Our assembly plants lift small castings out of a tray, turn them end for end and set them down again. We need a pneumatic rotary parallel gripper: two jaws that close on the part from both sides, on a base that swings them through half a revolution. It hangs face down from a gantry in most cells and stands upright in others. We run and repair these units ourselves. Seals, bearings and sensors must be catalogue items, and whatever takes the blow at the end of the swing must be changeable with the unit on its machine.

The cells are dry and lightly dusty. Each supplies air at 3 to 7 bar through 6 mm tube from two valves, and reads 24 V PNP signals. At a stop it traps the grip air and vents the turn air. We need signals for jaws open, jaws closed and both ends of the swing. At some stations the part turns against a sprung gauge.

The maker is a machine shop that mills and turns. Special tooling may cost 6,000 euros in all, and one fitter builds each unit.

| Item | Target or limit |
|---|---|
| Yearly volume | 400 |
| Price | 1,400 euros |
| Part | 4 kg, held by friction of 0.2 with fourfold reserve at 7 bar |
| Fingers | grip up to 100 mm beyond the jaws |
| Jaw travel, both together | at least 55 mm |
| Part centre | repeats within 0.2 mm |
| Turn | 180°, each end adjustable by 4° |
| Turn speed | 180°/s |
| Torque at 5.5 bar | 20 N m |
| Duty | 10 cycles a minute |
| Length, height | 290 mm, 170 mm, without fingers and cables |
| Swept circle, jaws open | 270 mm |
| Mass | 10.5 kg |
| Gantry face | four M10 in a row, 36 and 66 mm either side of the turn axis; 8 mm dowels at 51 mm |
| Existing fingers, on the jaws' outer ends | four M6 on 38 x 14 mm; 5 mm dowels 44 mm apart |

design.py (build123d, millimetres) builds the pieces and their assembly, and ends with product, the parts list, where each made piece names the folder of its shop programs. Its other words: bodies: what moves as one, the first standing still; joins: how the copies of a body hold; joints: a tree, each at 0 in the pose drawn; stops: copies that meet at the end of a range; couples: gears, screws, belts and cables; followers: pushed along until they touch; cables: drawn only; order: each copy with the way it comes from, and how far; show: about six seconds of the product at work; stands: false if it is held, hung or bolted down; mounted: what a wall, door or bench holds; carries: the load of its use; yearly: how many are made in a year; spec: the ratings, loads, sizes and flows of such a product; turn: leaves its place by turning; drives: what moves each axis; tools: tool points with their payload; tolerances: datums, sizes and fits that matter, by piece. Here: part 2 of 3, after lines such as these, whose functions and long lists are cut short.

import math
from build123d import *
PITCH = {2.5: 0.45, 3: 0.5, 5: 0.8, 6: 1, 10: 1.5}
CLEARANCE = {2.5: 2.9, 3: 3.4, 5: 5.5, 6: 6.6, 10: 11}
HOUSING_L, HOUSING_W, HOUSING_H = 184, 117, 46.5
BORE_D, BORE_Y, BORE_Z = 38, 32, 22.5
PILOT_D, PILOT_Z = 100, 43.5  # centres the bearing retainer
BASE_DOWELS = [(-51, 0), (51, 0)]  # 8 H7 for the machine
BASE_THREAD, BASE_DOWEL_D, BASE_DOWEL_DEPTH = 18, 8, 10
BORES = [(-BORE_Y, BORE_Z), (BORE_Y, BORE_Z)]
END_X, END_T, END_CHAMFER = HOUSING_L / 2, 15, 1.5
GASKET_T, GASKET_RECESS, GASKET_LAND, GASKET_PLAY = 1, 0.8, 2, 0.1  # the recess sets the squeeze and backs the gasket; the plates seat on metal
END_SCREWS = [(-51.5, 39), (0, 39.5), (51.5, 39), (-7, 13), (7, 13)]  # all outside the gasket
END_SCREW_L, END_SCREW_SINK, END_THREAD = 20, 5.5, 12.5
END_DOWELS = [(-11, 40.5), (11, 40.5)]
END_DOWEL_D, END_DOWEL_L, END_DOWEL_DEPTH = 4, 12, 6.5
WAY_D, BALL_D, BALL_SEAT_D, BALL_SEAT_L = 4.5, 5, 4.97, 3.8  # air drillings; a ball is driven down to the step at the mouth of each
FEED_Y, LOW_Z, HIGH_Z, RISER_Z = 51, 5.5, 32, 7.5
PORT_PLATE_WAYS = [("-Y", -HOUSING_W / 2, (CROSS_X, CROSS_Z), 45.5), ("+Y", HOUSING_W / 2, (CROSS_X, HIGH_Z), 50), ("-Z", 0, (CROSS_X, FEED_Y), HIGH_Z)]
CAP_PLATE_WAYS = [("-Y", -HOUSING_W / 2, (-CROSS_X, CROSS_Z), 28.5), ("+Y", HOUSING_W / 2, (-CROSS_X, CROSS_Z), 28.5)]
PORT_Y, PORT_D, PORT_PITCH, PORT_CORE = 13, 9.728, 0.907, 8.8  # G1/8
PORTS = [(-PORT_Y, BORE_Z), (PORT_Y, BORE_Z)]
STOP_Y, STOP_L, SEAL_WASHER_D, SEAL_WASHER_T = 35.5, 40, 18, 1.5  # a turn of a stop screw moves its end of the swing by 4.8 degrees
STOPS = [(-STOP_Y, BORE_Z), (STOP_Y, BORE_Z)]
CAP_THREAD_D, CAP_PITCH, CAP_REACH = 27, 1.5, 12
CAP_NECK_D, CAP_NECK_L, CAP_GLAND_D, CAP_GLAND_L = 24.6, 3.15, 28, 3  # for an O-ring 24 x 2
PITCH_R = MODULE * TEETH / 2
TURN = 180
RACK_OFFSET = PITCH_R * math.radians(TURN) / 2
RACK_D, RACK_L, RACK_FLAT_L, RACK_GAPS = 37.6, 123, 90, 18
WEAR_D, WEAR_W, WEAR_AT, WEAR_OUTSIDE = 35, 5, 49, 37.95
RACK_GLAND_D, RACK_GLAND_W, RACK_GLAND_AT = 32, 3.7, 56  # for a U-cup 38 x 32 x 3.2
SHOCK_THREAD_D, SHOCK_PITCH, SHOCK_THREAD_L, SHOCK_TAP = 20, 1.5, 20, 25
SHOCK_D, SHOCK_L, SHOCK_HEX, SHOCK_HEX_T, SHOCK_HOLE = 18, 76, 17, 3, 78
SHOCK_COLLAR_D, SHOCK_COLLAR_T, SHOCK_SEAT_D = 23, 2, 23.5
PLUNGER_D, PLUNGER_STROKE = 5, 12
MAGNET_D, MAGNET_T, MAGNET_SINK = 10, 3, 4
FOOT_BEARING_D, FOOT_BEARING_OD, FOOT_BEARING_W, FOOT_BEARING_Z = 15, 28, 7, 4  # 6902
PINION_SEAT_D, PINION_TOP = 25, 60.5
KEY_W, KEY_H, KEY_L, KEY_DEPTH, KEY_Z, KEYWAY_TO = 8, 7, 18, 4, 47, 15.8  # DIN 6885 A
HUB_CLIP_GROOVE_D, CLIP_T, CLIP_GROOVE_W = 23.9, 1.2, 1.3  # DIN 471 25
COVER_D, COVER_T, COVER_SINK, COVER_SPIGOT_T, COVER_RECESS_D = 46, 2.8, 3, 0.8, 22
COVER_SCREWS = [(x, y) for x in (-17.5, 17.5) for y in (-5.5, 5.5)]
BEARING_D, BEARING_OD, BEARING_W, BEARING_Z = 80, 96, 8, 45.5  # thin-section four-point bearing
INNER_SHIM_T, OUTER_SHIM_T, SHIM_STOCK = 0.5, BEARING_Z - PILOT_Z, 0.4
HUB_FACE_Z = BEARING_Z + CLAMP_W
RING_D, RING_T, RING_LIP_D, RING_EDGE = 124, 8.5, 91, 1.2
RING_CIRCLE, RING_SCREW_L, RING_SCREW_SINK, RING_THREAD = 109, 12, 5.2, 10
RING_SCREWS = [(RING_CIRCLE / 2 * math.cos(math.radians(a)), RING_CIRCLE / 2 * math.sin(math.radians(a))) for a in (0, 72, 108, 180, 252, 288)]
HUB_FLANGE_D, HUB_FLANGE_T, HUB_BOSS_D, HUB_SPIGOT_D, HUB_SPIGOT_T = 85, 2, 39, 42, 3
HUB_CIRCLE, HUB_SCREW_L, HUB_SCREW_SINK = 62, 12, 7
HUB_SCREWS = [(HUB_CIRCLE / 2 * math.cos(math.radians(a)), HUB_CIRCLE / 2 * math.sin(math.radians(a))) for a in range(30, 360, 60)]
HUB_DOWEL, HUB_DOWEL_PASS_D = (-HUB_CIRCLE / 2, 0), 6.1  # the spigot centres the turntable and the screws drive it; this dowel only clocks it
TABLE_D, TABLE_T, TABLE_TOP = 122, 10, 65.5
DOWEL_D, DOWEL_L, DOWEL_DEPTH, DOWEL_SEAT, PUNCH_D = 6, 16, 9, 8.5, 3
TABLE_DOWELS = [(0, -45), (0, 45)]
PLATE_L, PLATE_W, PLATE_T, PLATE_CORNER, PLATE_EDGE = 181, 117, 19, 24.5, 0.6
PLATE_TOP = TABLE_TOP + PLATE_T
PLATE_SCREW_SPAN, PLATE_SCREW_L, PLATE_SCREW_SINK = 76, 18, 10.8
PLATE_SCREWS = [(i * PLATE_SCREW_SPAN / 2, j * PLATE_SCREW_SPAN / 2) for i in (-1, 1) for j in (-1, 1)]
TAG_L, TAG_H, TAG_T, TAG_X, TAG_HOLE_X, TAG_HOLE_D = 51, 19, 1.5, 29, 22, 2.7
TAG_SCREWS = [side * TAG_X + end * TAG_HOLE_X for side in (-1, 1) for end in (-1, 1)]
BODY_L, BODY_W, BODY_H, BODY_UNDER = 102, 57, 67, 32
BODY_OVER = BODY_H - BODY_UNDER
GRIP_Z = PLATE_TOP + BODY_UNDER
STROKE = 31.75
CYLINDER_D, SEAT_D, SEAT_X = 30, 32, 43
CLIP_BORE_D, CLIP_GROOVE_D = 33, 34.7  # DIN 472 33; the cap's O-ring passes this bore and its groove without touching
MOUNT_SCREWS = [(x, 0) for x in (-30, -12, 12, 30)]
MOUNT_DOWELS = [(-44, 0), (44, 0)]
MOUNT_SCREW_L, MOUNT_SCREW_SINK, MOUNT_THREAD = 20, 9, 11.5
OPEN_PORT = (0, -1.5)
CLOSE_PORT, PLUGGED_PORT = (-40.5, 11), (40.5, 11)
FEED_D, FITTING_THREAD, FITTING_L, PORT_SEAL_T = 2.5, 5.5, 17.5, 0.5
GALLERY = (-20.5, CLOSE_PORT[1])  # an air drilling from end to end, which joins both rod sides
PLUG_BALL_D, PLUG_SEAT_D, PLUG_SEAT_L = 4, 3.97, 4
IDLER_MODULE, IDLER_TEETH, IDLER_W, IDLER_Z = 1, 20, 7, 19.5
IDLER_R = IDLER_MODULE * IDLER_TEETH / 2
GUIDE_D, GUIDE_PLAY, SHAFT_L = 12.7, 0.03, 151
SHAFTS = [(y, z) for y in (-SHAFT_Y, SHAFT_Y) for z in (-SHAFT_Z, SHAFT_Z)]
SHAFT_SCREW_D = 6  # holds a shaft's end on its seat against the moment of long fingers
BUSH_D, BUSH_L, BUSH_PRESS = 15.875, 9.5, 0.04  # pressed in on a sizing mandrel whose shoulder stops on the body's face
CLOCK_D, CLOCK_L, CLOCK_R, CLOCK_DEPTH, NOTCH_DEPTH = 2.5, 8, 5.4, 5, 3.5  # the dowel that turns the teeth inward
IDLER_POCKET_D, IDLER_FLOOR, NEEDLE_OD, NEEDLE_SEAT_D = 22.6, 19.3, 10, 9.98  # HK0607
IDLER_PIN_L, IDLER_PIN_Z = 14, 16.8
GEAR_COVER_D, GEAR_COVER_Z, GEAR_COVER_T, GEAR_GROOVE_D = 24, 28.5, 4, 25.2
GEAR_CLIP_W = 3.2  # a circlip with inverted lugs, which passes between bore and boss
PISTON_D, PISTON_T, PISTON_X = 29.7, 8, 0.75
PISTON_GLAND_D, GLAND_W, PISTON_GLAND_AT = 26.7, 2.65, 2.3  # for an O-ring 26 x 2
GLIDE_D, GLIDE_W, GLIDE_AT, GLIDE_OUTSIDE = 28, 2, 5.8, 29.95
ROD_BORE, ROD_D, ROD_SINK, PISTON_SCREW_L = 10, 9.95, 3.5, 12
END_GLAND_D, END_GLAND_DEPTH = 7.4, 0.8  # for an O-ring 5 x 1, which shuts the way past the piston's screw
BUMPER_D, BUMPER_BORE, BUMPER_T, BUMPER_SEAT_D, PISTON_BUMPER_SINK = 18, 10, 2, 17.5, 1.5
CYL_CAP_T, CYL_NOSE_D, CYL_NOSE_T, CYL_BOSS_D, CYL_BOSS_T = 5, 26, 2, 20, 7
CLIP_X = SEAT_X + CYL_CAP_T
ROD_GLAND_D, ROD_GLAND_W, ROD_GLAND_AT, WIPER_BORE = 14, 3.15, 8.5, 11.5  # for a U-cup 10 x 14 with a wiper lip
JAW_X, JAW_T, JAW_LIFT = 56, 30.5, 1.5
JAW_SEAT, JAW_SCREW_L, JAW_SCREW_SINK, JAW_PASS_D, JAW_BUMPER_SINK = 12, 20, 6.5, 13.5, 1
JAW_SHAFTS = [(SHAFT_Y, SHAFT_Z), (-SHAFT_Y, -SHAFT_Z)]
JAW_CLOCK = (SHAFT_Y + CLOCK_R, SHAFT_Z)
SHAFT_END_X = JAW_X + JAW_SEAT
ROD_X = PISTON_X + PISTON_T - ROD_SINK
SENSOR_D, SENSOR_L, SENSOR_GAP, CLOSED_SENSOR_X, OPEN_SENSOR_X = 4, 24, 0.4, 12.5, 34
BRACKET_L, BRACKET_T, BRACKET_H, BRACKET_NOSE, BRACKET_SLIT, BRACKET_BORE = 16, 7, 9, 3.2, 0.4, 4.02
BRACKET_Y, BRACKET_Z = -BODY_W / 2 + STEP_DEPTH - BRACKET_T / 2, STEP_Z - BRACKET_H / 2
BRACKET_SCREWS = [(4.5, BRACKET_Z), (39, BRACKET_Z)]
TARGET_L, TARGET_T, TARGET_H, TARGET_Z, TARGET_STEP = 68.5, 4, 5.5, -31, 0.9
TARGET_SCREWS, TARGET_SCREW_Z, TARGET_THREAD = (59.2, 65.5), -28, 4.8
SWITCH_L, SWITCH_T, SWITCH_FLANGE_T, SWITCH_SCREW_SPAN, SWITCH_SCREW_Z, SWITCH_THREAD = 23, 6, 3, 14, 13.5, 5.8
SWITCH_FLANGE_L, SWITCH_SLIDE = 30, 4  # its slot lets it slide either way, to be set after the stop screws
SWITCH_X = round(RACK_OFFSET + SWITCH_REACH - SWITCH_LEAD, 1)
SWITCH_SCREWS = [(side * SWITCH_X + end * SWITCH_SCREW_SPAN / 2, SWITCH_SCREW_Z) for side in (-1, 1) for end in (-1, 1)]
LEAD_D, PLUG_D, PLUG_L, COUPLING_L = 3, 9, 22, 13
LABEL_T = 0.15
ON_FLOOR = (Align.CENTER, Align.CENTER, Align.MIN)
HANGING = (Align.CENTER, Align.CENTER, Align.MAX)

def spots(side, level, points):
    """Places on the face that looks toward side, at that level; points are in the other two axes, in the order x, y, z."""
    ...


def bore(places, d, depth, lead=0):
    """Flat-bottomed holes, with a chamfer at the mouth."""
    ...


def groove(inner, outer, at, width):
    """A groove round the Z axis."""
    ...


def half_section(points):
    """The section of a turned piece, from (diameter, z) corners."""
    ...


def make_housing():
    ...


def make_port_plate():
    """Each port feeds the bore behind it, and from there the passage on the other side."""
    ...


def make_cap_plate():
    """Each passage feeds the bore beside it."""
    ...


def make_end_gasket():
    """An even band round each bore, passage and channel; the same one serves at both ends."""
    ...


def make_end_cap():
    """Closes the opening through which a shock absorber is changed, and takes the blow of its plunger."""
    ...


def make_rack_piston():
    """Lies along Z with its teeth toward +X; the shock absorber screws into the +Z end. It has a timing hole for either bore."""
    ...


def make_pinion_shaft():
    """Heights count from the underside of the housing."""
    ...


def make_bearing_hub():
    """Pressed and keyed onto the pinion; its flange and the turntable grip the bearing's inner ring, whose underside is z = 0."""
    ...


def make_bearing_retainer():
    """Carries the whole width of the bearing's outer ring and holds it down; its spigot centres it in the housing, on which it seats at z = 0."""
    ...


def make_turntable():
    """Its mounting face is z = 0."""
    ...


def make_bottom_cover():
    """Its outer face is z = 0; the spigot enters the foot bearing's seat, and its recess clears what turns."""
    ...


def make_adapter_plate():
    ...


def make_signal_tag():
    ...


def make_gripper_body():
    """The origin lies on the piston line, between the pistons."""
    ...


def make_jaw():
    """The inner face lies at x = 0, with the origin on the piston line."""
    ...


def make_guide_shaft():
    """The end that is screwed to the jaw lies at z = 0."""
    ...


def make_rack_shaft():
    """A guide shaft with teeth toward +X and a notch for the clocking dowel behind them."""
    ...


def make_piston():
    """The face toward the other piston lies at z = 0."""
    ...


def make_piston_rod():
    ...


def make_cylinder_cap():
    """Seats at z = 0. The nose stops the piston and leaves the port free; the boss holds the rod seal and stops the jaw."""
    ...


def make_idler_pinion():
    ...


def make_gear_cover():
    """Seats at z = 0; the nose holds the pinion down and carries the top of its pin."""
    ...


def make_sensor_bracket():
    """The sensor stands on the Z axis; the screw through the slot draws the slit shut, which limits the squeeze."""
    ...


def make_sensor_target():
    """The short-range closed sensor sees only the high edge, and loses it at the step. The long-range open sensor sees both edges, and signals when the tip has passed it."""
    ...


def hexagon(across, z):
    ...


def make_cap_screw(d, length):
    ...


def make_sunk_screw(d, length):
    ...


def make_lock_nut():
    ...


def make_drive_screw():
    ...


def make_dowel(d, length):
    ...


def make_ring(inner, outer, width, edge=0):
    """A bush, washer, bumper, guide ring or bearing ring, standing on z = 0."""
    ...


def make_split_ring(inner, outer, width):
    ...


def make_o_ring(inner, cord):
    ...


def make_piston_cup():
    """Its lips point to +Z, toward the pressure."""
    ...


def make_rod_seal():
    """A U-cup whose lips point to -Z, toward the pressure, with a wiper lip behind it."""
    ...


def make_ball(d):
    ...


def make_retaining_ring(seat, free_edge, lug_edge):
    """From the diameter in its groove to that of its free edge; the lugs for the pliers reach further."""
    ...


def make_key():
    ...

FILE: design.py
def make_shock_body():
    """The collar seats in the rack's end, flush with it at z = 0."""
    with BuildPart() as body:
        extrude(hexagon(SHOCK_HEX, 0), amount=SHOCK_HEX_T)
        Cylinder(SHOCK_COLLAR_D / 2, SHOCK_COLLAR_T, align=HANGING)
        Cylinder(SHOCK_THREAD_D / 2, SHOCK_THREAD_L, align=HANGING)
        Cylinder(SHOCK_D / 2, SHOCK_L, align=HANGING)
        bore(spots("+Z", SHOCK_HEX_T, [(0, 0)]), PLUNGER_D + 0.05, 10)
        bore(spots("+Z", SHOCK_HEX_T - 10, [(0, 0)]), 8.05, PLUNGER_STROKE + 4)
    return body.part


def make_shock_plunger():
    """Its tip is z = 0."""
    with BuildPart() as plunger:
        Cylinder(PLUNGER_D / 2, PLUNGER_STROKE + 10, align=HANGING)
        with Locations((0, 0, -PLUNGER_STROKE - 10)):
            Cylinder(4, 4, align=HANGING)
    return plunger.part


def make_flow_control_stem():
    """The threaded stem of an elbow flow control, with its needle and lock nut."""
    with BuildPart() as stem:
        revolve(half_section([(0, -5.5), (PORT_D, -5.5), (PORT_D, 1), (7, 1), (7, 19.5), (4.5, 19.5), (4.5, 25), (2, 26.5), (0, 26.5)]), Axis.Z)
        extrude(hexagon(13, PORT_SEAL_T), amount=3 - PORT_SEAL_T)
        extrude(hexagon(7, 19.5), amount=4)
        bore(spots("-Z", -5.5, [(0, 0)]), 4, 19)
        bore(spots("+X", 4, [(0, 11)]), 3, 4)
    return stem.part


def make_flow_control_elbow():
    """Swivels on the stem; its socket for 6 mm tube points along +X."""
    with BuildPart() as elbow:
        with Locations((0, 0, 3)):
            Cylinder(5.75, 16.5, align=ON_FLOOR)
        chamfer(elbow.edges().sort_by(Axis.Z)[-1], 0.8)
        socket = spots("+X", 16, [(0, 11)])
        with Locations(*socket):
            Cylinder(5.25, 16, align=HANGING)
        Hole(3.5, 20)
        bore(socket, 6, 9)
        bore(socket, 3, 16)
    return elbow.part


def make_air_fitting():
    """A straight push-in fitting with a throttle needle toward +X."""
    with BuildPart() as fitting:
        revolve(half_section([(0, -4), (5, -4), (5, PORT_SEAL_T), (9, PORT_SEAL_T), (9, 8), (11, 8.5), (11, 10), (10.4, 10), (10.4, FITTING_L), (0, FITTING_L)]), Axis.Z)
        extrude(hexagon(10, PORT_SEAL_T), amount=2)
        with BuildSketch(Plane.YZ):
            with Locations((0, 5)):
                RegularPolygon(2.5, 6, major_radius=False)
        extrude(amount=8.5)
        with Locations(*spots("+X", 10.5, [(0, 5)])):
            Cylinder(1.25, 3, align=HANGING)
        mouth = spots("+Z", FITTING_L, [(0, 0)])
        bore(mouth, 7.5, 5)
        groove(6, 8.5, FITTING_L - 4.5, 1)
        bore(mouth, 6, 9)
        bore(mouth, FEED_D, FITTING_L + 4)
    return fitting.part


def make_fitting_collet():
    with BuildPart() as collet:
        revolve(half_section([(6, -5), (8.5, -5), (8.5, -4), (7.5, -4), (7.5, 0), (9.6, 0), (9.6, 2.5), (8.6, 3), (6, 3)]), Axis.Z)
    return collet.part


def make_turn_switch():
    """Lies on z = 0 and senses the rack's magnet through the housing wall."""
    drop = BORE_Z - SWITCH_SCREW_Z
    with BuildPart() as switch:
        Box(SWITCH_L, SWITCH_T, SWITCH_T, align=ON_FLOOR)
        Box(SWITCH_FLANGE_L, drop + 3.5, SWITCH_FLANGE_T, align=(Align.CENTER, Align.MIN, Align.MIN))
        with BuildSketch():
            with Locations((0, drop)):
                SlotCenterToCenter(SWITCH_SCREW_SPAN + 2 * SWITCH_SLIDE, CLEARANCE[3])
        extrude(amount=SWITCH_FLANGE_T, mode=Mode.SUBTRACT)
    return switch.part


def make_plug_body():
    """The leads enter at z = 0."""
    with BuildPart() as plug:
        revolve(half_section([(0, 0), (7.5, 0), (PLUG_D, 8), (PLUG_D, PLUG_L), (0, PLUG_L)]), Axis.Z)
    return plug.part


def make_plug_coupling():
    with BuildPart() as coupling:
        revolve(half_section([(0, 0), (PLUG_D, 0), (PLUG_D, COUPLING_L - 5), (7.5, COUPLING_L - 5), (7.5, COUPLING_L), (0, COUPLING_L)]), Axis.Z)
        bore(spots("+Z", COUPLING_L, [(0, 0)]), 6, 6)
        with Locations((0, 0, COUPLING_L - 6)):
            with Locations((1.7, 0.5), (-1.7, 0.5), (1.1, -1.5), (-1.1, -1.5)):
                Cylinder(0.5, 5, align=ON_FLOOR)
    return coupling.part


def make_label(length, height):
    with BuildPart() as label:
        with BuildSketch():
            RectangleRounded(length, height, 2.5)
        extrude(amount=LABEL_T)
    return label.part


# Where things stand


def facing(origin, z_dir, x_dir=None):
    return Plane(origin=origin, z_dir=z_dir, x_dir=x_dir).location


def along(x, y=0, z=0):
    """On the gripper, with Z along the piston line toward the right jaw."""
    return facing((x, y, z), (1, 0, 0), (0, 0, 1))


def seated(side, level, point, ball=BALL_D, seat=BALL_SEAT_L, way=WAY_D):
    """A ball that lies on the step of its seat."""
    return spots(side, level, [point])[0] * Pos(0, 0, math.sqrt(ball**2 - way**2) / 2 - seat)


GRIPPER = Pos(0, 0, GRIP_Z)
HALVES = [GRIPPER, GRIPPER * Rot(0, 0, 180)]  # right, left
RACKS = [facing((-side * RACK_OFFSET, side * BORE_Y, BORE_Z), (-1, 0, 0), (0, -side, 0)) for side in (-1, 1)]  # front, rear
ENDS = [("+X", 1), ("-X", -1)]
OUTER_X = END_X + END_T
STOP_TIP_X = RACK_OFFSET + RACK_L / 2
PLUNGER_FREE = RACK_L / 2 + SHOCK_HEX_T + PLUNGER_STROKE
PLUNGER_PUSH = RACK_OFFSET + PLUNGER_FREE - (OUTER_X - CAP_REACH)
FRONT_Y = -BODY_W / 2
SENSOR_Z = GRIP_Z + TARGET_Z + TARGET_H + SENSOR_GAP
FITTINGS = [GRIPPER * facing((x, FRONT_Y, z), (0, -1, 0), (math.sin(math.radians(a)), 0, math.cos(math.radians(a)))) for (x, z), a in ((OPEN_PORT, 65), (CLOSE_PORT, 0))]
FLOW_CONTROLS = [facing((OUTER_X, y, z), (1, 0, 0), (0, 0, -1)) for y, z in PORTS]
PLUG_TAILS = [(-125.5, 24, PLUG_D / 2), (-124.5, 55, PLUG_D / 2)]  # gripper sensors, turn switches
PLUG_WAYS = [(-0.1, -1, 0), (-0.38, -1, 0)]
PLUGS = [facing(tail, way) for tail, way in zip(PLUG_TAILS, PLUG_WAYS)]

if __name__ == "__main__":
    gasket, end_cap, rack, tag = make_end_gasket(), make_end_cap(), make_rack_piston(), make_signal_tag()
    jaw, guide_shaft, rack_shaft, piston, rod = make_jaw(), make_guide_shaft(), make_rack_shaft(), make_piston(), make_piston_rod()
    cylinder_cap, bracket = make_cylinder_cap(), make_sensor_bracket()
    m5x20, m5x12, m6x12, m6x20 = make_cap_screw(5, END_SCREW_L), make_cap_screw(5, RING_SCREW_L), make_cap_screw(6, HUB_SCREW_L), make_cap_screw(6, MOUNT_SCREW_L)
    stop_screw, plate_screw, m3x8, m3x12, target_screw = make_cap_screw(10, STOP_L), make_cap_screw(10, PLATE_SCREW_L), make_cap_screw(3, 8), make_cap_screw(3, 12), make_cap_screw(2.5, 8)
    shaft_screw, rod_screw = make_cap_screw(SHAFT_SCREW_D, JAW_SCREW_L), make_cap_screw(5, JAW_SCREW_L)
    cover_screw, piston_screw, drive_screw, lock_nut = make_sunk_screw(3, 8), make_sunk_screw(5, PISTON_SCREW_L), make_drive_screw(), make_lock_nut()
    end_dowel, dowel, clock_dowel = make_dowel(END_DOWEL_D, END_DOWEL_L), make_dowel(DOWEL_D, DOWEL_L), make_dowel(CLOCK_D, CLOCK_L)
    ball, magnet = make_ball(BALL_D), make_ring(0, MAGNET_D, MAGNET_T, 0.15)
    end_cap_seal, rack_seal, piston_seal, cap_seal, rod_seal = make_o_ring(24, 2), make_piston_cup(), make_o_ring(26, 2), make_o_ring(29, 1.5), make_rod_seal()
    wear_ring, glide_ring = make_split_ring(WEAR_D, WEAR_OUTSIDE, WEAR_W), make_split_ring(GLIDE_D, GLIDE_OUTSIDE, GLIDE_W)
    bush, bumper, seal_washer = make_ring(GUIDE_D, BUSH_D + BUSH_PRESS, BUSH_L, 0.3), make_ring(BUMPER_BORE, BUMPER_D, BUMPER_T), make_ring(10.1, SEAL_WASHER_D, SEAL_WASHER_T)
    cap_clip, shock_body, plunger = make_retaining_ring(CLIP_GROOVE_D, 28.1, 23.5), make_shock_body(), make_shock_plunger()
    stem, elbow, fitting, collet = make_flow_control_stem(), make_flow_control_elbow(), make_air_fitting(), make_fitting_collet()
    sensor, switch, plug_body, coupling = make_ring(0, SENSOR_D, SENSOR_L, 0.2), make_turn_switch(), make_plug_body(), make_plug_coupling()
    port_seal, fitting_seal, rod_end_seal = make_ring(9.8, 13, PORT_SEAL_T), make_ring(5.05, 8, PORT_SEAL_T), make_o_ring(5, 1)
    cover_clip_bore = GEAR_GROOVE_D - 2 * GEAR_CLIP_W

    assembly = Compound(children=[
        Pos(0, 0, 0) * make_housing(),  # Housing-1
        *[facing((way * (END_X - GASKET_RECESS / 2) - GASKET_T / 2, 0, 0), (1, 0, 0), (0, 1, 0)) * gasket for _, way in ENDS],  # End gasket
        Pos(END_X, 0, 0) * make_port_plate(),  # Port plate-1
        Pos(-END_X, 0, 0) * make_cap_plate(),  # Cap plate-1
        *[place * m5x20 for side, way in ENDS for place in spots(side, way * (OUTER_X - END_SCREW_SINK), END_SCREWS)],  # End plate screw
        *[place * end_dowel for side, way in ENDS for place in spots(side, way * (HOUSING_L / 2 - END_DOWEL_L / 2), END_DOWELS)],  # End plate dowel
        *[Pos(x, 0, 0) * seated(*way[:3]) * ball for x, ways in ((END_X, PORT_PLATE_WAYS), (-END_X, CAP_PLATE_WAYS)) for way in ways],  # Plug ball
        *[place * end_cap for place in spots("-X", -OUTER_X, BORES)],  # End cap
        *[place * end_cap_seal for place in spots("-X", CAP_GLAND_L / 2 - OUTER_X, BORES)],  # End cap O-ring
        *[place * stop_screw for place in spots("+X", STOP_TIP_X + STOP_L, STOPS)],  # Stop screw
        *[place * seal_washer for place in spots("+X", OUTER_X, STOPS)],  # Sealing washer
        *[place * lock_nut for place in spots("+X", OUTER_X + SEAL_WASHER_T, STOPS)],  # Lock nut
        *[place * port_seal for place in FLOW_CONTROLS],  # Port sealing washer
        *[place * stem for place in FLOW_CONTROLS],  # Flow control stem
        *[place * elbow for place in FLOW_CONTROLS],  # Flow control elbow
        *[place * rack for place in RACKS],  # Rack piston
        *[place * facing((0, 0, side * RACK_GLAND_AT), (0, 0, side)) * rack_seal for place in RACKS for side in (-1, 1)],  # Rack piston seal
        *[place * Pos(0, 0, side * WEAR_AT - WEAR_W / 2) * wear_ring for place in RACKS for side in (-1, 1)],  # Wear ring
        RACKS[1] * facing((MAGNET_SINK - RACK_D / 2, 0, 0), (-1, 0, 0)) * magnet,  # Rack magnet-1
        *[place * Pos(0, 0, RACK_L / 2) * shock_body for place in RACKS],  # Shock absorber
        *[place * Pos(0, 0, PLUNGER_FREE - push) * plunger for place, push in zip(RACKS, (0, PLUNGER_PUSH))],  # Absorber plunger
        Pos(0, 0, 0) * make_pinion_shaft(),  # Pinion shaft-1
        facing((PINION_SEAT_D / 2 - KEY_DEPTH, 0, KEY_Z), (1, 0, 0), (0, 0, 1)) * make_key(),  # Key-1
        Pos(0, 0, FOOT_BEARING_Z) * make_ring(FOOT_BEARING_D, 19.2, FOOT_BEARING_W),  # Foot bearing inner ring-1
        Pos(0, 0, FOOT_BEARING_Z) * make_ring(19.6, FOOT_BEARING_OD, FOOT_BEARING_W, 0.3),  # Foot bearing outer ring-1
        Pos(0, 0, COVER_SINK - COVER_T) * make_bottom_cover(),  # Bottom cover-1
        *[place * cover_screw for place in spots("-Z", COVER_SINK - COVER_T, COVER_SCREWS)],  # Cover screw
        Pos(0, 0, BEARING_Z) * make_bearing_hub(),  # Bearing hub-1
        Location((0, 0, HUB_FACE_Z + HUB_SPIGOT_T), (0, 0, 180)) * make_retaining_ring(HUB_CLIP_GROOVE_D, 29.9, 33),  # Hub retaining ring-1
        Pos(0, 0, BEARING_Z) * make_ring(BEARING_D, 87.9, BEARING_W),  # Table bearing inner ring-1
        Pos(0, 0, BEARING_Z) * make_ring(88, BEARING_OD, BEARING_W, 0.3),  # Table bearing outer ring-1
        Pos(0, 0, BEARING_Z + BEARING_W) * make_ring(BEARING_D + 0.1, HUB_FLANGE_D, INNER_SHIM_T),  # Inner bearing shim-1
        Pos(0, 0, PILOT_Z) * make_ring(RING_LIP_D, BEARING_OD - 0.1, OUTER_SHIM_T),  # Outer bearing shim-1
        Pos(0, 0, HOUSING_H) * make_bearing_retainer(),  # Bearing retainer-1
        *[place * m5x12 for place in spots("+Z", HOUSING_H + RING_T - RING_SCREW_SINK, RING_SCREWS)],  # Retainer screw
        Pos(0, 0, TABLE_TOP) * make_turntable(),  # Turntable-1
        *[place * m6x12 for place in spots("+Z", TABLE_TOP - HUB_SCREW_SINK, HUB_SCREWS)],  # Turntable screw
        Pos(*HUB_DOWEL, HUB_FACE_Z - DOWEL_L / 2) * dowel,  # Dowel-1
        *[Pos(x, y, TABLE_TOP - DOWEL_L / 2) * dowel for x, y in TABLE_DOWELS],  # Dowel
        *[Pos(x, y, PLATE_TOP - DOWEL_L / 2) * dowel for x, y in MOUNT_DOWELS],  # Dowel
        Pos(0, 0, TABLE_TOP) * make_adapter_plate(),  # Adapter plate-1
        *[place * plate_screw for place in spots("+Z", PLATE_TOP - PLATE_SCREW_SINK, PLATE_SCREWS)],  # Plate screw
        *[facing((side * TAG_X, -PLATE_W / 2, TABLE_TOP + PLATE_T / 2), (0, -1, 0), (1, 0, 0)) * tag for side in (-1, 1)],  # Signal tag
        *[place * drive_screw for place in spots("-Y", -PLATE_W / 2 - TAG_T, [(x, TABLE_TOP + PLATE_T / 2) for x in TAG_SCREWS])],  # Drive screw
        GRIPPER * make_gripper_body(),  # Gripper body-1
        *[place * m6x20 for place in spots("-Z", TABLE_TOP + MOUNT_SCREW_SINK, MOUNT_SCREWS)],  # Gripper screw
        GRIPPER * seated("-Y", FRONT_Y, PLUGGED_PORT, PLUG_BALL_D, PLUG_SEAT_L, FEED_D) * make_ball(PLUG_BALL_D),  # Port plug ball-1
        *[GRIPPER * seated(side, way * BODY_L / 2, GALLERY) * ball for side, way in ENDS],  # Gallery ball
        *[half * along(BODY_L / 2 - BUSH_L, y, z) * bush for half in HALVES for y, z in SHAFTS],  # Guide bush
        *[half * along(SEAT_X) * cylinder_cap for half in HALVES],  # Cylinder cap
        *[half * along(SEAT_X + CYL_CAP_T / 2) * cap_seal for half in HALVES],  # Cylinder cap O-ring
        *[half * along(SEAT_X + ROD_GLAND_AT) * rod_seal for half in HALVES],  # Rod seal
        *[half * along(CLIP_X) * cap_clip for half in HALVES],  # Cap retaining ring
        *[half * along(PISTON_X) * piston for half in HALVES],  # Piston
        *[half * along(PISTON_X + PISTON_GLAND_AT) * piston_seal for half in HALVES],  # Piston O-ring
        *[half * along(PISTON_X + GLIDE_AT - GLIDE_W / 2) * glide_ring for half in HALVES],  # Piston guide ring
        *[half * along(PISTON_X + PISTON_T - PISTON_BUMPER_SINK) * bumper for half in HALVES],  # Piston bumper
        *[half * facing((PISTON_X, 0, 0), (-1, 0, 0)) * piston_screw for half in HALVES],  # Piston screw
        *[half * along(ROD_X - END_GLAND_DEPTH / 2) * rod_end_seal for half in HALVES],  # Rod end O-ring
        *[half * along(ROD_X) * rod for half in HALVES],  # Piston rod
        *[half * Pos(JAW_X, 0, 0) * jaw for half in HALVES],  # Jaw
        *[half * along(JAW_X + JAW_BUMPER_SINK - BUMPER_T) * bumper for half in HALVES],  # Jaw bumper
        *[half * facing((SHAFT_END_X, *JAW_SHAFTS[0]), (-1, 0, 0), (0, -1, 0)) * rack_shaft for half in HALVES],  # Rack shaft
        *[half * facing((SHAFT_END_X, *JAW_SHAFTS[1]), (-1, 0, 0)) * guide_shaft for half in HALVES],  # Guide shaft
        *[half * along(SHAFT_END_X + CLOCK_DEPTH - CLOCK_L, *JAW_CLOCK) * clock_dowel for half in HALVES],  # Clocking dowel
        *[half * along(JAW_X + JAW_T - JAW_SCREW_SINK, y, z) * shaft_screw for half in HALVES for y, z in JAW_SHAFTS],  # Shaft screw
        *[half * along(JAW_X + JAW_T - JAW_SCREW_SINK) * rod_screw for half in HALVES],  # Rod screw
        GRIPPER * Pos(0, 0, IDLER_Z) * make_idler_pinion(),  # Idler pinion-1
        GRIPPER * Pos(0, 0, IDLER_Z) * make_ring(DOWEL_D + 0.03, NEEDLE_OD, IDLER_W, 0.3),  # Needle bearing-1
        GRIPPER * Pos(0, 0, IDLER_PIN_Z) * make_dowel(DOWEL_D, IDLER_PIN_L),  # Pinion pin-1
        GRIPPER * Pos(0, 0, GEAR_COVER_Z) * make_gear_cover(),  # Gear cover-1
        GRIPPER * Pos(0, 0, GEAR_COVER_Z + GEAR_COVER_T / 2) * make_o_ring(21, 1.5),  # Gear cover O-ring-1
        GRIPPER * Location((0, 0, GEAR_COVER_Z + GEAR_COVER_T), (0, 0, 180)) * make_retaining_ring(GEAR_GROOVE_D, cover_clip_bore, cover_clip_bore),  # Cover retaining ring-1
        *[place * fitting_seal for place in FITTINGS],  # Fitting sealing washer
        *[place * fitting for place in FITTINGS],  # Air fitting
        *[place * Pos(0, 0, FITTING_L) * collet for place in FITTINGS],  # Fitting collet
        *[GRIPPER * Location((x, BRACKET_Y, BRACKET_Z), (0, 0, turn)) * bracket for x, turn in ((CLOSED_SENSOR_X, 180), (OPEN_SENSOR_X, 0))],  # Sensor bracket
        Pos(CLOSED_SENSOR_X, BRACKET_Y, SENSOR_Z) * sensor,  # Jaw sensor-1
        Pos(OPEN_SENSOR_X, BRACKET_Y, SENSOR_Z) * sensor,  # Jaw open sensor-1
        GRIPPER * spots("-Y", BRACKET_Y - BRACKET_T / 2, BRACKET_SCREWS)[0] * make_ring(3.2, 9, 0.8),  # Bracket washer-1
        *[GRIPPER * place * Pos(0, 0, lift) * m3x12 for place, lift in zip(spots("-Y", BRACKET_Y - BRACKET_T / 2, BRACKET_SCREWS), (0.8, 0))],  # Bracket screw
        GRIPPER * facing((0, FRONT_Y, TARGET_Z), (0, -1, 0), (1, 0, 0)) * make_sensor_target(),  # Sensor target-1
        *[GRIPPER * place * target_screw for place in spots("-Y", FRONT_Y - TARGET_T, [(x, TARGET_SCREW_Z) for x in TARGET_SCREWS])],  # Target screw
        *[facing((side * SWITCH_X, HOUSING_W / 2, BORE_Z), (0, 1, 0), (1, 0, 0)) * switch for side in (-1, 1)],  # Turn switch
        *[place * m3x8 for place in spots("+Y", HOUSING_W / 2 + SWITCH_FLANGE_T, SWITCH_SCREWS)],  # Switch screw
        *[place * plug_body for place in PLUGS],  # Signal plug
        *[place * Pos(0, 0, PLUG_L) * coupling for place in PLUGS],  # Plug coupling
        facing((-4.3, -HOUSING_W / 2, 23), (0, -1, 0), (1, 0, 0)) * make_label(50.5, 25),  # Housing label-1
        GRIPPER * facing((-1, FRONT_Y, 23.5), (0, -1, 0), (1, 0, 0)) * make_label(32, 14.5),  # Gripper label-1
    ])


def copies(name, *numbers):
    return [f"{name}-{n}" for n in numbers]


def put(names, way, travel):
    return {"put": names, "from": way, "travel": travel}


def made(folder, material, finish, **more):
    return {"folder": folder, "material": material, "finish": finish, **more}


def bought(name, material, finish, **more):
    return {"bought": name, "material": material, "finish": finish, **more}


def male(d, pitch, length, start=0):
    return [{"male": True, "d": d, "pitch": pitch, "from": [0, 0, -start], "to": [0, 0, -length]}]


def lead(points, colour, first, last, d=LEAD_D):
    """A cable through (body, x, y, z) points, which leaves the first and enters the last along the given ways."""
    ways = [first, *[tuple((Vector(b[1:]) - Vector(a[1:])).normalized()) for a, b in zip(points, points[2:])], last]
    return {"d": d, "finish": colour, "through": [[p[0], list(p[1:]), list(way)] for p, way in zip(points, ways)]}


def fit(at, size, position=None, **more):
    """A round feature; its band counts from the size as drawn."""
    return {"at": list(at), "size": size, **({"position": position} if position else {}), **more}


def level(at, place):
    return {"at": list(at), "place": place}


def dowel_fits(points, z, position=0.04):
    """5.98 to 5.992 where a dowel is driven in, 6.02 to 6.032 where it slips."""
    return [fit((x, y, z), [0, 0.012], position) for x, y in points]


def limits(*features):
    return {"general": "ISO 2768-mK", "features": list(features)}


def ball_fits(ways):
    return [fit(seated(*way[:3]).position, "H7") for way in ways]


def air(port, chamber):
    return {"of": "air", "bar": 7, "in": list(port), "out": list(chamber)}


UP, DOWN, RIGHT, LEFT, FRONT, BACK = [0, 0, 1], [0, 0, -1], [1, 0, 0], [-1, 0, 0], [0, -1, 0], [0, 1, 0]
ALUMINIUM, OLIVE, BLACK = "aluminium 6061-T6", "#7b795a anodised", "blackened steel"
ABSORBER = "hydraulic shock absorber M20 x 1.5 for pressure chambers to 7 bar, 12 mm stroke, 41 J, thrust to 2000 N, return spring 18 N"
RACK_RATIO, IDLER_RATIO = math.radians(PITCH_R), math.radians(IDLER_R)  # mm a degree


def rack_parts(n):
    return [f"Rack piston-{n}", f"Shock absorber-{n}", *copies("Rack piston seal", 2 * n - 1, 2 * n), *copies("Wear ring", 2 * n - 1, 2 * n)]


def jaw_parts(n):
    names = ("Jaw", "Jaw bumper", "Rack shaft", "Guide shaft", "Clocking dowel", "Piston", "Piston O-ring", "Piston guide ring", "Piston bumper", "Piston screw", "Rod end O-ring", "Piston rod", "Rod screw")
    return [f"{name}-{n}" for name in names] + copies("Shaft screw", 2 * n - 1, 2 * n)


def rack_steps(n, entry, far_end, *more):
    """A rack is pushed through until its leading groove shows, and takes that seal there, so that no seal crosses the pinion's opening."""
    seals = {"right": f"Rack piston seal-{2 * n - 1}", "left": f"Rack piston seal-{2 * n}"}
    trailing, leading = (seals["left"], seals["right"]) if entry == LEFT else (seals["right"], seals["left"])
    return [
        {"group": f"rack {n}", "steps": [
            {"put": [f"Rack piston-{n}"]}, *more,
            put([f"Wear ring-{2 * n - 1}"], RIGHT, 20), put([f"Wear ring-{2 * n}"], LEFT, 20), put([trailing], entry, 12),
            put([f"Shock absorber-{n}", f"Absorber plunger-{n}"], LEFT, 84)]},
        put([f"@rack {n}"], entry, 205),
        put([leading], far_end, 30)]


def cylinder_steps(n, out, back):
    return [
        {"group": f"piston {n}", "steps": [
            {"put": [f"Piston-{n}"]}, put([f"Piston guide ring-{n}"], out, 10), put([f"Piston O-ring-{n}"], back, 10), put([f"Piston bumper-{n}"], out, 10),
            put([f"Rod end O-ring-{n}"], out, 10), put([f"Piston rod-{n}"], out, 10), put([f"Piston screw-{n}"], back, 20)]},
        put([f"@piston {n}"], out, 60),
        {"group": f"cap {n}", "steps": [{"put": [f"Cylinder cap-{n}"]}, put([f"Rod seal-{n}"], out, 12), put([f"Cylinder cap O-ring-{n}"], out, 12)]},
        put([f"@cap {n}"], out, 35),
        put([f"Cap retaining ring-{n}"], out, 25)]


def jaw_steps(n, out, back):
    """The rod's screw is tightened last, with the jaw closed."""
    return [
        {"group": f"jaw {n}", "steps": [
            {"put": [f"Jaw-{n}"]}, put([f"Clocking dowel-{n}"], back, 25), put([f"Jaw bumper-{n}"], back, 10),
            put([f"Rack shaft-{n}", f"Guide shaft-{n}"], back, 20), put(copies("Shaft screw", 2 * n - 1, 2 * n), out, 30)]},
        put([f"@jaw {n}"], out, 175),
        put([f"Rod screw-{n}"], out, 30)]


JAW_SENSORS = ["Jaw sensor-1", "Jaw open sensor-1"]
SENSOR_TOP = SENSOR_Z + SENSOR_L
SWITCH_Y = HOUSING_W / 2 + SWITCH_T / 2

product = {
    "name": "Pneumatic rotary parallel gripper",
    "yearly": 400,
    "pieces": {
        "Housing": made("housing", ALUMINIUM, OLIVE),
        "Port plate": made("port_plate", ALUMINIUM, OLIVE, threads=[{"male": False, "d": 10, "pitch": PITCH[10], "from": [0, y, z], "to": [END_T, y, z]} for y, z in STOPS]),
        "Cap plate": made("cap_plate", ALUMINIUM, OLIVE),
        "End gasket": made("end_gasket", "rubber NBR", "black rubber"),
        "End cap": made("end_cap", "steel C45", BLACK, threads=[{"male": True, "d": CAP_THREAD_D, "pitch": CAP_PITCH, "from": [0, 0, -CAP_NECK_L], "to": [0, 0, -CAP_REACH]}]),
        "Rack piston": made("rack_piston", "stainless steel 420", "stainless steel"),
        "Pinion shaft": made("pinion_shaft", "alloy steel 42CrMo4", "steel"),
        "Bearing hub": made("bearing_hub", "steel C45", BLACK),
        "Bearing retainer": made("bearing_retainer", "steel C45", "#8f8158 steel"),
        "Turntable": made("turntable", "steel C45", "#9a8c60 steel"),
        "Bottom cover": made("bottom_cover", ALUMINIUM, OLIVE),
        "Adapter plate": made("adapter_plate", ALUMINIUM, "aluminium"),
        "Signal tag": made("signal_tag", "ABS", "#d2c896 plastic"),
        "Gripper body": made("gripper_body", ALUMINIUM, "#6a483c anodised"),
        "Jaw": made("jaw", ALUMINIUM, "#a5956e anodised"),
        "Guide shaft": made("guide_shaft", "stainless steel 420", "stainless steel"),
        "Rack shaft": made("rack_shaft", "stainless steel 420", "stainless steel"),
        "Piston": made("piston", ALUMINIUM, "aluminium"),
        "Piston rod": made("piston_rod", "stainless steel 303", "stainless steel"),
        "Cylinder cap": made("cylinder_cap", ALUMINIUM, "#3a342c anodised"),
        "Idler pinion": made("idler_pinion", "steel C45", "steel"),
        "Gear cover": made("gear_cover", "free-cutting steel 11SMnPb30", "#a08872 steel"),
        "Sensor bracket": made("sensor_bracket", "aluminium 7075-T6", "#625a48 anodised"),
        "Sensor target": made("sensor_target", "alloy steel 42CrMo4", BLACK),
        # Every screw but the two stop screws, and the end caps and absorbers too, goes in with medium thread lock.
        # Torques in N m: M2.5 0.6, M3 1, M5 4, M6 8, M10 30; bracket and switch screws 0.3, piston screws 2.5, shaft screws 10.
        "End plate screw": {"bought": f"ISO4762 M5x{END_SCREW_L}", "finish": BLACK},
        "Retainer screw": {"bought": f"ISO4762 M5x{RING_SCREW_L}", "finish": BLACK},
        "Turntable screw": {"bought": f"ISO4762 M6x{HUB_SCREW_L}", "finish": BLACK},
        "Plate screw": {"bought": f"ISO4762 M10x{PLATE_SCREW_L}", "finish": BLACK},
        "Gripper screw": {"bought": f"ISO4762 M6x{MOUNT_SCREW_L}", "finish": BLACK},
        "Shaft screw": {"bought": f"ISO4762 M{SHAFT_SCREW_D}x{JAW_SCREW_L}", "finish": BLACK},

        "Rod screw": {"bought": f"ISO4762 M5x{JAW_SCREW_L}", "finish": BLACK},
        "Piston screw": {"bought": f"ISO10642 M5x{PISTON_SCREW_L}", "finish": BLACK},
        "Cover screw": {"bought": "ISO10642 M3x8", "finish": BLACK},
        "Bracket screw": {"bought": "ISO4762 M3x12", "finish": BLACK},
        "Switch screw": {"bought": "ISO4762 M3x8", "finish": BLACK},
        "Target screw": {"bought": "ISO4762 M2.5x8", "finish": BLACK},
        "Stop screw": {"bought": f"ISO4762 M10x{STOP_L}", "finish": "#4c483e steel"},
        "Lock nut": {"bought": "ISO4032 M10"},
        "Sealing washer": bought("thread sealing washer M10, steel with nitrile lip", "steel", "zinc steel"),
        "Port sealing washer": bought("nylon sealing washer G1/8", "PA6", "black plastic"),
        "Fitting sealing washer": bought("nylon sealing washer M5", "PA6", "black plastic"),
        "Bracket washer": bought("large washer ISO 7093 M3", "steel", "zinc steel"),
        "Drive screw": bought("round head drive screw 2.5 x 6.5, knurled", "steel", "zinc steel"),
        "End plate dowel": {"bought": f"ISO2338 {END_DOWEL_D}x{END_DOWEL_L}"},
        "Dowel": {"bought": f"ISO2338 {DOWEL_D}x{DOWEL_L}"},
        "Clocking dowel": {"bought": f"ISO2338 {CLOCK_D}x{CLOCK_L}"},
        "Pinion pin": bought("hardened ground dowel pin ISO 8734 6 x 14", "bearing steel 100Cr6", "steel"),
        "Key": bought(f"parallel key DIN 6885 A {KEY_W} x {KEY_H} x {KEY_L}", "steel C45", "steel"),
        "Plug ball": {"bought": f"BALL {BALL_D}", "finish": BLACK},
        "Gallery ball": {"bought": f"BALL {BALL_D}"},
        "Port plug ball": {"bought": f"BALL {PLUG_BALL_D}", "finish": BLACK},
        "Hub retaining ring": bought("circlip DIN 471 25 x 1.2", "spring steel", BLACK, flexible=True),
        "Cap retaining ring": bought(f"circlip DIN 472 {CLIP_BORE_D} x {CLIP_T}", "spring steel", BLACK, flexible=True),
        "Cover retaining ring": bought("internal circlip with inverted lugs JV 24 x 1.2", "spring steel", "#5c5236 steel", flexible=True),
        "End cap O-ring": {"bought": "ORING 24x2", "material": "rubber NBR"},
        "Rack piston seal": bought("low-friction pneumatic piston U-cup 38 x 32 x 3.2, greased", "rubber NBR", "black rubber"),
        "Piston O-ring": {"bought": "ORING 26x2", "material": "rubber NBR"},
        "Cylinder cap O-ring": {"bought": "ORING 29x1.5", "material": "rubber NBR"},
        "Gear cover O-ring": {"bought": "ORING 21x1.5", "material": "rubber NBR"},
        "Rod seal": bought("pneumatic rod U-cup with wiper lip 10 x 14, greased", "rubber NBR", "black rubber"),
        "Rod end O-ring": {"bought": "ORING 5x1", "material": "rubber NBR"},
        "Wear ring": bought("split piston wear ring 38 x 35 x 5, filled PTFE", "PTFE", "white plastic", flexible=True),
        "Piston guide ring": bought("split PTFE guide ring 30 x 28 x 2", "PTFE", "white plastic", flexible=True),
        "Piston bumper": bought("urethane bumper washer 10 x 18 x 2", "TPU", "#c8862a rubber"),
        "Jaw bumper": bought("urethane bumper washer 10 x 18 x 2", "TPU", "black rubber"),
        "Guide bush": bought("oil-filled sintered bronze bush 1/2 x 5/8 x 3/8 inch", "sintered bronze", "bronze"),
        "Needle bearing": bought("drawn cup needle bearing HK0607", "bearing steel 100Cr6", "steel", grams=2),
        "Foot bearing inner ring": {"bought": "BEARING 6902"},
        "Foot bearing outer ring": {"bought": "BEARING 6902"},
        "Table bearing inner ring": bought("thin-section four-point contact ball bearing 80 x 96 x 8, sealed", "bearing steel 100Cr6", "steel", grams=45),
        "Table bearing outer ring": bought("thin-section four-point contact ball bearing 80 x 96 x 8, sealed", "bearing steel 100Cr6", "steel", grams=55),
        "Inner bearing shim": bought(f"laminated peel shim 80 x 85 x {INNER_SHIM_T + SHIM_STOCK:g}, leaves of 0.025", "steel", "steel"),
        "Outer bearing shim": bought(f"laminated peel shim 91 x 96 x {OUTER_SHIM_T + SHIM_STOCK:g}, leaves of 0.025", "steel", "steel"),
        # At 7 bar one absorber takes 1590 N from both pistons and up to 19 J, and the air pushes its plunger in with 14 N
        "Shock absorber": bought(ABSORBER, "steel", BLACK, grams=140, threads=male(SHOCK_THREAD_D, SHOCK_PITCH, SHOCK_THREAD_L, SHOCK_COLLAR_T)),
        "Absorber plunger": bought(ABSORBER, "steel", "chrome", grams=5),
        "Rack magnet": {"bought": f"MAGNET {MAGNET_D}x{MAGNET_T}"},
        "Flow control stem": bought("elbow flow control G1/8 for 6 mm tube, meter-out", "brass C360", "#b09c6c brass", grams=12, threads=male(PORT_D, PORT_PITCH, 5.5)),
        "Flow control elbow": bought("elbow flow control G1/8 for 6 mm tube, meter-out", "PA6", "black plastic", grams=4),
        "Air fitting": bought("push-in fitting M5 for 6 mm tube, with throttle needle", "brass C360", "nickel", grams=8, threads=male(5, PITCH[5], 4)),
        "Fitting collet": bought("push-in fitting M5 for 6 mm tube, with throttle needle", "acetal (POM)", "black plastic", grams=0.2),
        "Jaw sensor": bought("inductive position sensor 4 mm, range 0.8 mm, PNP normally open, 24 V DC 10 mA", "stainless steel 303", "stainless steel", grams=2),
        "Jaw open sensor": bought("inductive position sensor 4 mm, range 2.5 mm, PNP normally closed, 24 V DC 10 mA", "stainless steel 303", "stainless steel", grams=2),
        "Turn switch": bought("Hall effect position switch with slotted flange, 3 mT, PNP, 24 V DC 10 mA", "PA6-GF30", "black plastic", grams=3),
        "Signal plug": bought("M8 4-pin keyed plug with two lead entries, 30 V 3 A", "PA6", "#4a463e plastic", grams=4),
        "Plug coupling": bought("M8 4-pin keyed plug with two lead entries, 30 V 3 A", "brass C360", "nickel", grams=4),
        "Housing label": bought("self-adhesive label 50 x 25", "PET", "#d4c48c plastic"),
        "Gripper label": bought("self-adhesive label 32 x 14", "PET", "#b8b296 plastic"),
    },
    "bodies": {
        "base": ["Housing-1"],
        "front rack": rack_parts(1),
        "rear rack": rack_parts(2) + ["Rack magnet-1"],
        "front plunger": ["Absorber plunger-1"],
        "rear plunger": ["Absorber plunger-2"],
        "table": [
            "Pinion shaft-1", "Key-1", "Foot bearing inner ring-1", "Bearing hub-1", "Hub retaining ring-1", "Table bearing inner ring-1", "Inner bearing shim-1", "Turntable-1",
            *copies("Turntable screw", *range(1, 7)), *copies("Dowel", *range(1, 6)), "Adapter plate-1", *copies("Plate screw", 1, 2, 3, 4),
            *copies("Drive screw", 1, 2, 3, 4), "Gripper body-1", *copies("Gripper screw", 1, 2, 3, 4), "Port plug ball-1", *copies("Guide bush", *range(1, 9)),
            "Pinion pin-1", "Gear cover-1", "Gear cover O-ring-1", "Cover retaining ring-1", "Bracket washer-1", "Gripper label-1", *JAW_SENSORS,
            *[f"{name}-{n}" for n in (1, 2) for name in ("Signal tag", "Gallery ball", "Cylinder cap", "Cylinder cap O-ring", "Rod seal", "Cap retaining ring",
                                                         "Fitting sealing washer", "Air fitting", "Fitting collet", "Sensor bracket", "Bracket screw")]],
        "right jaw": jaw_parts(1) + ["Sensor target-1", *copies("Target screw", 1, 2)],
        "left jaw": jaw_parts(2),
        "idler": ["Idler pinion-1", "Needle bearing-1"],
    },
    "joins": [
        *[[f"Plug ball-{n}", host, "press"] for n, host in enumerate(3 * ["Port plate-1"] + 2 * ["Cap plate-1"], 1)],
        *[[name, "Housing-1", "press"] for name in copies("End plate dowel", 1, 2, 3, 4)],
        *[[name, "Gripper body-1", "press"] for name in copies("Guide bush", *range(1, 9)) + copies("Gallery ball", 1, 2) + ["Port plug ball-1"]],
        *[[name, "Adapter plate-1", "press"] for name in copies("Drive screw", 1, 2, 3, 4) + copies("Dowel", 4, 5)],
        *[[name, "Turntable-1", "press"] for name in copies("Dowel", 2, 3)],
        ["Dowel-1", "Bearing hub-1", "press"],
        ["Foot bearing inner ring-1", "Pinion shaft-1", "press"],
        ["Bearing hub-1", "Pinion shaft-1", "press"],
        ["Table bearing inner ring-1", "Bearing hub-1", "press"],
        ["Needle bearing-1", "Idler pinion-1", "press"],
        ["Hub retaining ring-1", "Pinion shaft-1", "snap"],
        ["Cover retaining ring-1", "Gripper body-1", "snap"],
        *[[f"Wear ring-{n}", f"Rack piston-{(n + 1) // 2}", "snap"] for n in (1, 2, 3, 4)],
        *[join for n in (1, 2) for join in (
            [f"Cap retaining ring-{n}", "Gripper body-1", "snap"], [f"Piston guide ring-{n}", f"Piston-{n}", "snap"],
            [f"Clocking dowel-{n}", f"Jaw-{n}", "press"],
            [f"Jaw bumper-{n}", f"Jaw-{n}", "press"], [f"Piston bumper-{n}", f"Piston-{n}", "press"], [JAW_SENSORS[n - 1], f"Sensor bracket-{n}", "clamp"])],
        ["Rack magnet-1", "Rack piston-2", "glue"],
        ["Housing label-1", "Housing-1", "glue"],
        ["Gripper label-1", "Gripper body-1", "glue"],
    ],
    "joints": [
        # The stop screws set each end of the turn by 5 degrees either way; they are drawn locked at 180 degrees
        {"name": "turn", "type": "hinge", "on": "base", "moves": "table", "at": [0, 0, BEARING_Z + BEARING_W / 2], "axis": UP, "range": [-TURN, 0]},
        {"name": "front rack", "type": "slide", "on": "base", "moves": "front rack", "at": [RACK_OFFSET, -BORE_Y, BORE_Z], "axis": RIGHT, "range": [-2 * RACK_OFFSET, 0]},
        {"name": "rear rack", "type": "slide", "on": "base", "moves": "rear rack", "at": [-RACK_OFFSET, BORE_Y, BORE_Z], "axis": RIGHT, "range": [0, 2 * RACK_OFFSET]},
        {"name": "front plunger", "type": "slide", "on": "front rack", "moves": "front plunger", "at": [RACK_OFFSET - RACK_L / 2, -BORE_Y, BORE_Z], "axis": RIGHT, "range": [0, PLUNGER_STROKE]},
        {"name": "rear plunger", "type": "slide", "on": "rear rack", "moves": "rear plunger", "at": [-STOP_TIP_X, BORE_Y, BORE_Z], "axis": RIGHT, "range": [-PLUNGER_PUSH, PLUNGER_STROKE - PLUNGER_PUSH]},
        {"name": "grip", "type": "slide", "on": "table", "moves": "right jaw", "at": [0, 0, GRIP_Z], "axis": RIGHT, "range": [0, STROKE]},
        {"name": "idler", "type": "hinge", "on": "table", "moves": "idler", "at": [0, 0, GRIP_Z + IDLER_Z + IDLER_W / 2], "axis": UP},
        {"name": "left jaw", "type": "slide", "on": "table", "moves": "left jaw", "at": [0, 0, GRIP_Z], "axis": LEFT, "range": [0, STROKE]},
    ],
    "couples": [
        # Air drives the racks, and they turn the pinion; here they follow the turn, which is the controlled axis
        {"follows": "front rack", "drive": "turn", "ratio": RACK_RATIO, "between": ["Rack piston-1", "Pinion shaft-1"]},
        {"follows": "rear rack", "drive": "turn", "ratio": -RACK_RATIO, "between": ["Rack piston-2", "Pinion shaft-1"]},
        {"follows": "idler", "drive": "grip", "ratio": -1 / IDLER_RATIO, "between": ["Idler pinion-1", "Rack shaft-1"]},
        {"follows": "left jaw", "drive": "idler", "ratio": -IDLER_RATIO, "between": ["Rack shaft-2", "Idler pinion-1"]},
    ],
    "followers": [
        {"joint": "front plunger", "between": ["Absorber plunger-1", "End cap-1"], "toward": -1},
        {"joint": "rear plunger", "between": ["Absorber plunger-2", "End cap-2"], "toward": -1},
    ],
    "stops": [
        {"joint": "turn", "at": 0, "between": ["Rack piston-1", "Stop screw-1"]},
        {"joint": "turn", "at": -TURN, "between": ["Rack piston-2", "Stop screw-2"]},
        {"joint": "grip", "at": 0, "between": ["Jaw bumper-1", "Cylinder cap-1"]},
        {"joint": "grip", "at": STROKE, "between": ["Piston bumper-1", "Cylinder cap-1"]},
    ],
    # Two 38 mm pistons at 5.5 bar on an 18 mm radius give 22.4 N m, of which cups, wear rings and teeth take 2; at 7 bar 26 N m are left.
    # Two 30 mm pistons with 10 mm rods close with 440 N each at 7 bar; the idler sums them to 880 N, 800 N after friction.
    # Each drive has two pistons that work together, and by names the first; the ratings are those of both
    "drives": [
        {"joint": "turn", "by": ["Housing-1", "Rack piston-1"], "rated": 20, "peak": 25, "speed": 180},
        {"joint": "grip", "by": ["Gripper body-1", "Piston-1"], "rated": 800, "peak": 880, "speed": 100},
    ],
    "tools": [{"on": "Gripper body-1", "at": [0, 0, GRIP_Z + BODY_OVER], "payload_kg": 4}],
    # Air, 3 to 7 bar, comes from two 5/2 valves in the cell, one for each axis; the cell's stop exhausts the turn supply and traps the grip pressure,
    # and the air comes back through a soft-start valve.
    # 24 V DC, 0.1 A, comes from the cell's controller through two M8 plugs (pin 1 plus, pin 3 minus, pins 2 and 4 signals):
    #   plug 1: jaws closed and jaws open, inductive PNP sensors of 10 mA each, by the two yellow three-core leads, which hang free for the half turn;
    #     with neither signal on, the jaws stand on a part;
    #   plug 2: turn at 0 and at 180 degrees, Hall effect PNP switches of 10 mA each, by the two black three-core leads.
    # The yellow leads are fast only at their sensors and their plug; their free loop is drawn as riding partly on the table and partly on the base
    "cables": [
        lead([("table", CLOSED_SENSOR_X, BRACKET_Y, SENSOR_TOP), ("table", 12, -32, 127), ("table", 7, -34, 138), ("table", -3, -37, 142), ("table", -16, -42, 142), ("table", -30, -50, 138),
              ("table", -45, -53, 127), ("table", -64, -48, 110), ("table", -80, -42, 101), ("table", -95, -30, 82), ("base", -115.5, 8, 47), ("base", -124.5, 33, 23), ("base", -126, 38, 9),
              ("base", *PLUG_TAILS[0])], "#c9a227 rubber", UP, PLUG_WAYS[0]),
        lead([("table", OPEN_SENSOR_X, BRACKET_Y, SENSOR_TOP), ("table", 31, -33, 123), ("table", 22, -36, 126.5), ("table", 11, -41, 126.5), ("table", 0, -43, 122.5), ("table", -17, -43, 115),
              ("table", -42, -42, 106), ("table", -66, -42, 100.5), ("table", -82, -42, 95.5), ("table", -96, -35, 78), ("base", -118.5, 5, 46), ("base", -128, 31, 24), ("base", -129, 39, 10),
              ("base", *PLUG_TAILS[0])], "#c9a227 rubber", UP, PLUG_WAYS[0]),
        lead([("base", -SWITCH_X - SWITCH_L / 2, SWITCH_Y, BORE_Z), ("base", -76, 63, 18), ("base", -105, 72, 7), ("base", -121, 68, 5), ("base", *PLUG_TAILS[1])], "black rubber", LEFT, PLUG_WAYS[1], 2),
        lead([("base", SWITCH_X + SWITCH_L / 2, SWITCH_Y, BORE_Z), ("base", 70, 62, 30), ("base", 88, 57, 51), ("base", 101, 41, 55), ("base", 105.5, 23, 55), ("base", 102, 10, 55), ("base", 102, 0, 54),
              ("base", 95, -8, 51), ("base", 80, -3, 48), ("base", 72, 25, 48), ("base", 62, 52, 48.5), ("base", 40, 64, 42), ("base", 0, 62, 34), ("base", -60, 63, 30), ("base", -103, 75, 10),
              ("base", -121, 70, 6), ("base", *PLUG_TAILS[1])], "black rubber", RIGHT, PLUG_WAYS[1], 2),
    ],
    "order": [
        {"put": ["Housing-1"]},
        # Each rack goes 10 mm past its place to take its leading seal, and back; the steps show it at rest
        *rack_steps(1, LEFT, RIGHT), *rack_steps(2, RIGHT, LEFT, put(["Rack magnet-1"], BACK, 10)),
        # Setting pins hold both racks while the pinion goes in, in plain view and with its key toward the port end; they are drawn before the hub covers them
        {"group": "pinion", "steps": [{"put": ["Pinion shaft-1"]}, put(["Foot bearing inner ring-1", "Foot bearing outer ring-1"], DOWN, 12), put(["Key-1"], RIGHT, 12)]},
        put(["@pinion"], UP, 50), put(["Outer bearing shim-1"], UP, 25),
        {"group": "hub", "steps": [{"put": ["Bearing hub-1"]}, put(["Dowel-1"], UP, 15), put(["Table bearing inner ring-1", "Table bearing outer ring-1"], UP, 20)]},
        # The hub is pressed home with an anvil under the pinion's foot
        put(["@hub"], UP, 28), put(["Hub retaining ring-1"], UP, 10), put(["Bearing retainer-1"], UP, 22), put(copies("Retainer screw", *range(1, 7)), UP, 25),
        put(["Inner bearing shim-1"], UP, 15), put(["Turntable-1"], UP, 15), put(copies("Turntable screw", *range(1, 7)), UP, 25), put(copies("Dowel", 2, 3), UP, 15),
        put(["Bottom cover-1"], DOWN, 10), put(copies("Cover screw", 1, 2, 3, 4), DOWN, 15),
        put(copies("End plate dowel", 1, 2), RIGHT, 12), put(["End gasket-1"], RIGHT, 12),
        {"group": "port end", "steps": [{"put": ["Port plate-1"]}, put(["Plug ball-1"], FRONT, 8), put(["Plug ball-2"], BACK, 8), put(["Plug ball-3"], DOWN, 8)]},
        put(["@port end"], RIGHT, 15), put(copies("End plate screw", *range(1, 6)), RIGHT, 30),
        put(copies("End plate dowel", 3, 4), LEFT, 12), put(["End gasket-2"], LEFT, 12),
        {"group": "cap end", "steps": [{"put": ["Cap plate-1"]}, put(["Plug ball-4"], FRONT, 8), put(["Plug ball-5"], BACK, 8)]},
        put(["@cap end"], LEFT, 15), put(copies("End plate screw", *range(6, 11)), LEFT, 30),
        *[step for n in (1, 2) for step in (
            {"group": f"end cap {n}", "steps": [{"put": [f"End cap-{n}"]}, put([f"End cap O-ring-{n}"], RIGHT, 15)]}, put([f"@end cap {n}"], LEFT, 20),
            {"group": f"stop {n}", "steps": [{"put": [f"Stop screw-{n}"]}, put([f"Lock nut-{n}"], LEFT, 32), put([f"Sealing washer-{n}"], LEFT, 22)]}, put([f"@stop {n}"], RIGHT, 25))],
        put(copies("Port sealing washer", 1, 2), RIGHT, 10),
        *[put([f"Flow control stem-{n}", f"Flow control elbow-{n}"], RIGHT, 40) for n in (1, 2)],
        put(copies("Turn switch", 1, 2), BACK, 10), put(copies("Switch screw", 1, 2, 3, 4), BACK, 15), put(["Housing label-1"], FRONT, 10),
        {"group": "gripper", "steps": [
            {"put": ["Gripper body-1"]},
            put(["Port plug ball-1"], FRONT, 10), put(["Gallery ball-1"], RIGHT, 10), put(["Gallery ball-2"], LEFT, 10),
            put(copies("Guide bush", 1, 2, 3, 4), RIGHT, 15), put(copies("Guide bush", 5, 6, 7, 8), LEFT, 15),
            *cylinder_steps(1, RIGHT, LEFT), *cylinder_steps(2, LEFT, RIGHT), *jaw_steps(1, RIGHT, LEFT), *jaw_steps(2, LEFT, RIGHT),
            put(["Pinion pin-1"], UP, 25),
            {"group": "idler", "steps": [{"put": ["Idler pinion-1"]}, put(["Needle bearing-1"], UP, 12)]}, put(["@idler"], UP, 22),
            {"group": "gear cover", "steps": [{"put": ["Gear cover-1"]}, put(["Gear cover O-ring-1"], UP, 10)]}, put(["@gear cover"], UP, 15),
            put(["Cover retaining ring-1"], UP, 10), put(["Gripper label-1"], FRONT, 10)]},
        {"group": "tooling", "steps": [
            {"put": ["Adapter plate-1"]}, put(copies("Dowel", 4, 5), UP, 15), put(copies("Signal tag", 1, 2), FRONT, 10), put(copies("Drive screw", 1, 2, 3, 4), FRONT, 12),
            put(["@gripper"], UP, 15), put(copies("Gripper screw", 1, 2, 3, 4), DOWN, 35)]},
        put(["@tooling"], UP, 15), put(copies("Plate screw", 1, 2, 3, 4), UP, 90),
        put(copies("Fitting sealing washer", 1, 2), FRONT, 10),
        *[put([f"Air fitting-{n}", f"Fitting collet-{n}"], FRONT, 10) for n in (1, 2)],
        put(["Sensor target-1"], FRONT, 10), put(copies("Target screw", 1, 2), FRONT, 15),
        put(copies("Sensor bracket", 1, 2), FRONT, 25), put(JAW_SENSORS, UP, 62), put(["Bracket washer-1"], FRONT, 18), put(copies("Bracket screw", 1, 2), FRONT, 25),
        *[put([f"Signal plug-{n}", f"Plug coupling-{n}"], UP, 60) for n in (1, 2)],
    ],
    "tolerances": {
        "Housing": limits(
            fit((0, PILOT_D / 2, PILOT_Z + 1), "H7"), level((PILOT_D / 2 - 2, 0, PILOT_Z), 0.05), fit((0, FOOT_BEARING_OD / 2, FOOT_BEARING_Z + 2), "H7", 0.02),
            *[fit((HOUSING_L / 4, y, z), "H8", 0.05, ra=0.4) for y, z in BORES], *[level((way * (END_X - GASKET_RECESS), 0, LOW_Z), 0.03) for _, way in ENDS],
            *[fit((way * (END_X - 3), y, z), "H7", 0.03) for _, way in ENDS for y, z in END_DOWELS], *[fit((x, y, BASE_DOWEL_DEPTH / 2), "H7", 0.05) for x, y in BASE_DOWELS]),
        "Port plate": limits(*ball_fits(PORT_PLATE_WAYS), *[{"at": [3, y, z], "position": 0.05} for y, z in END_DOWELS]),
        "Cap plate": limits(*ball_fits(CAP_PLATE_WAYS), *[{"at": [-3, y, z], "position": 0.05} for y, z in END_DOWELS]),
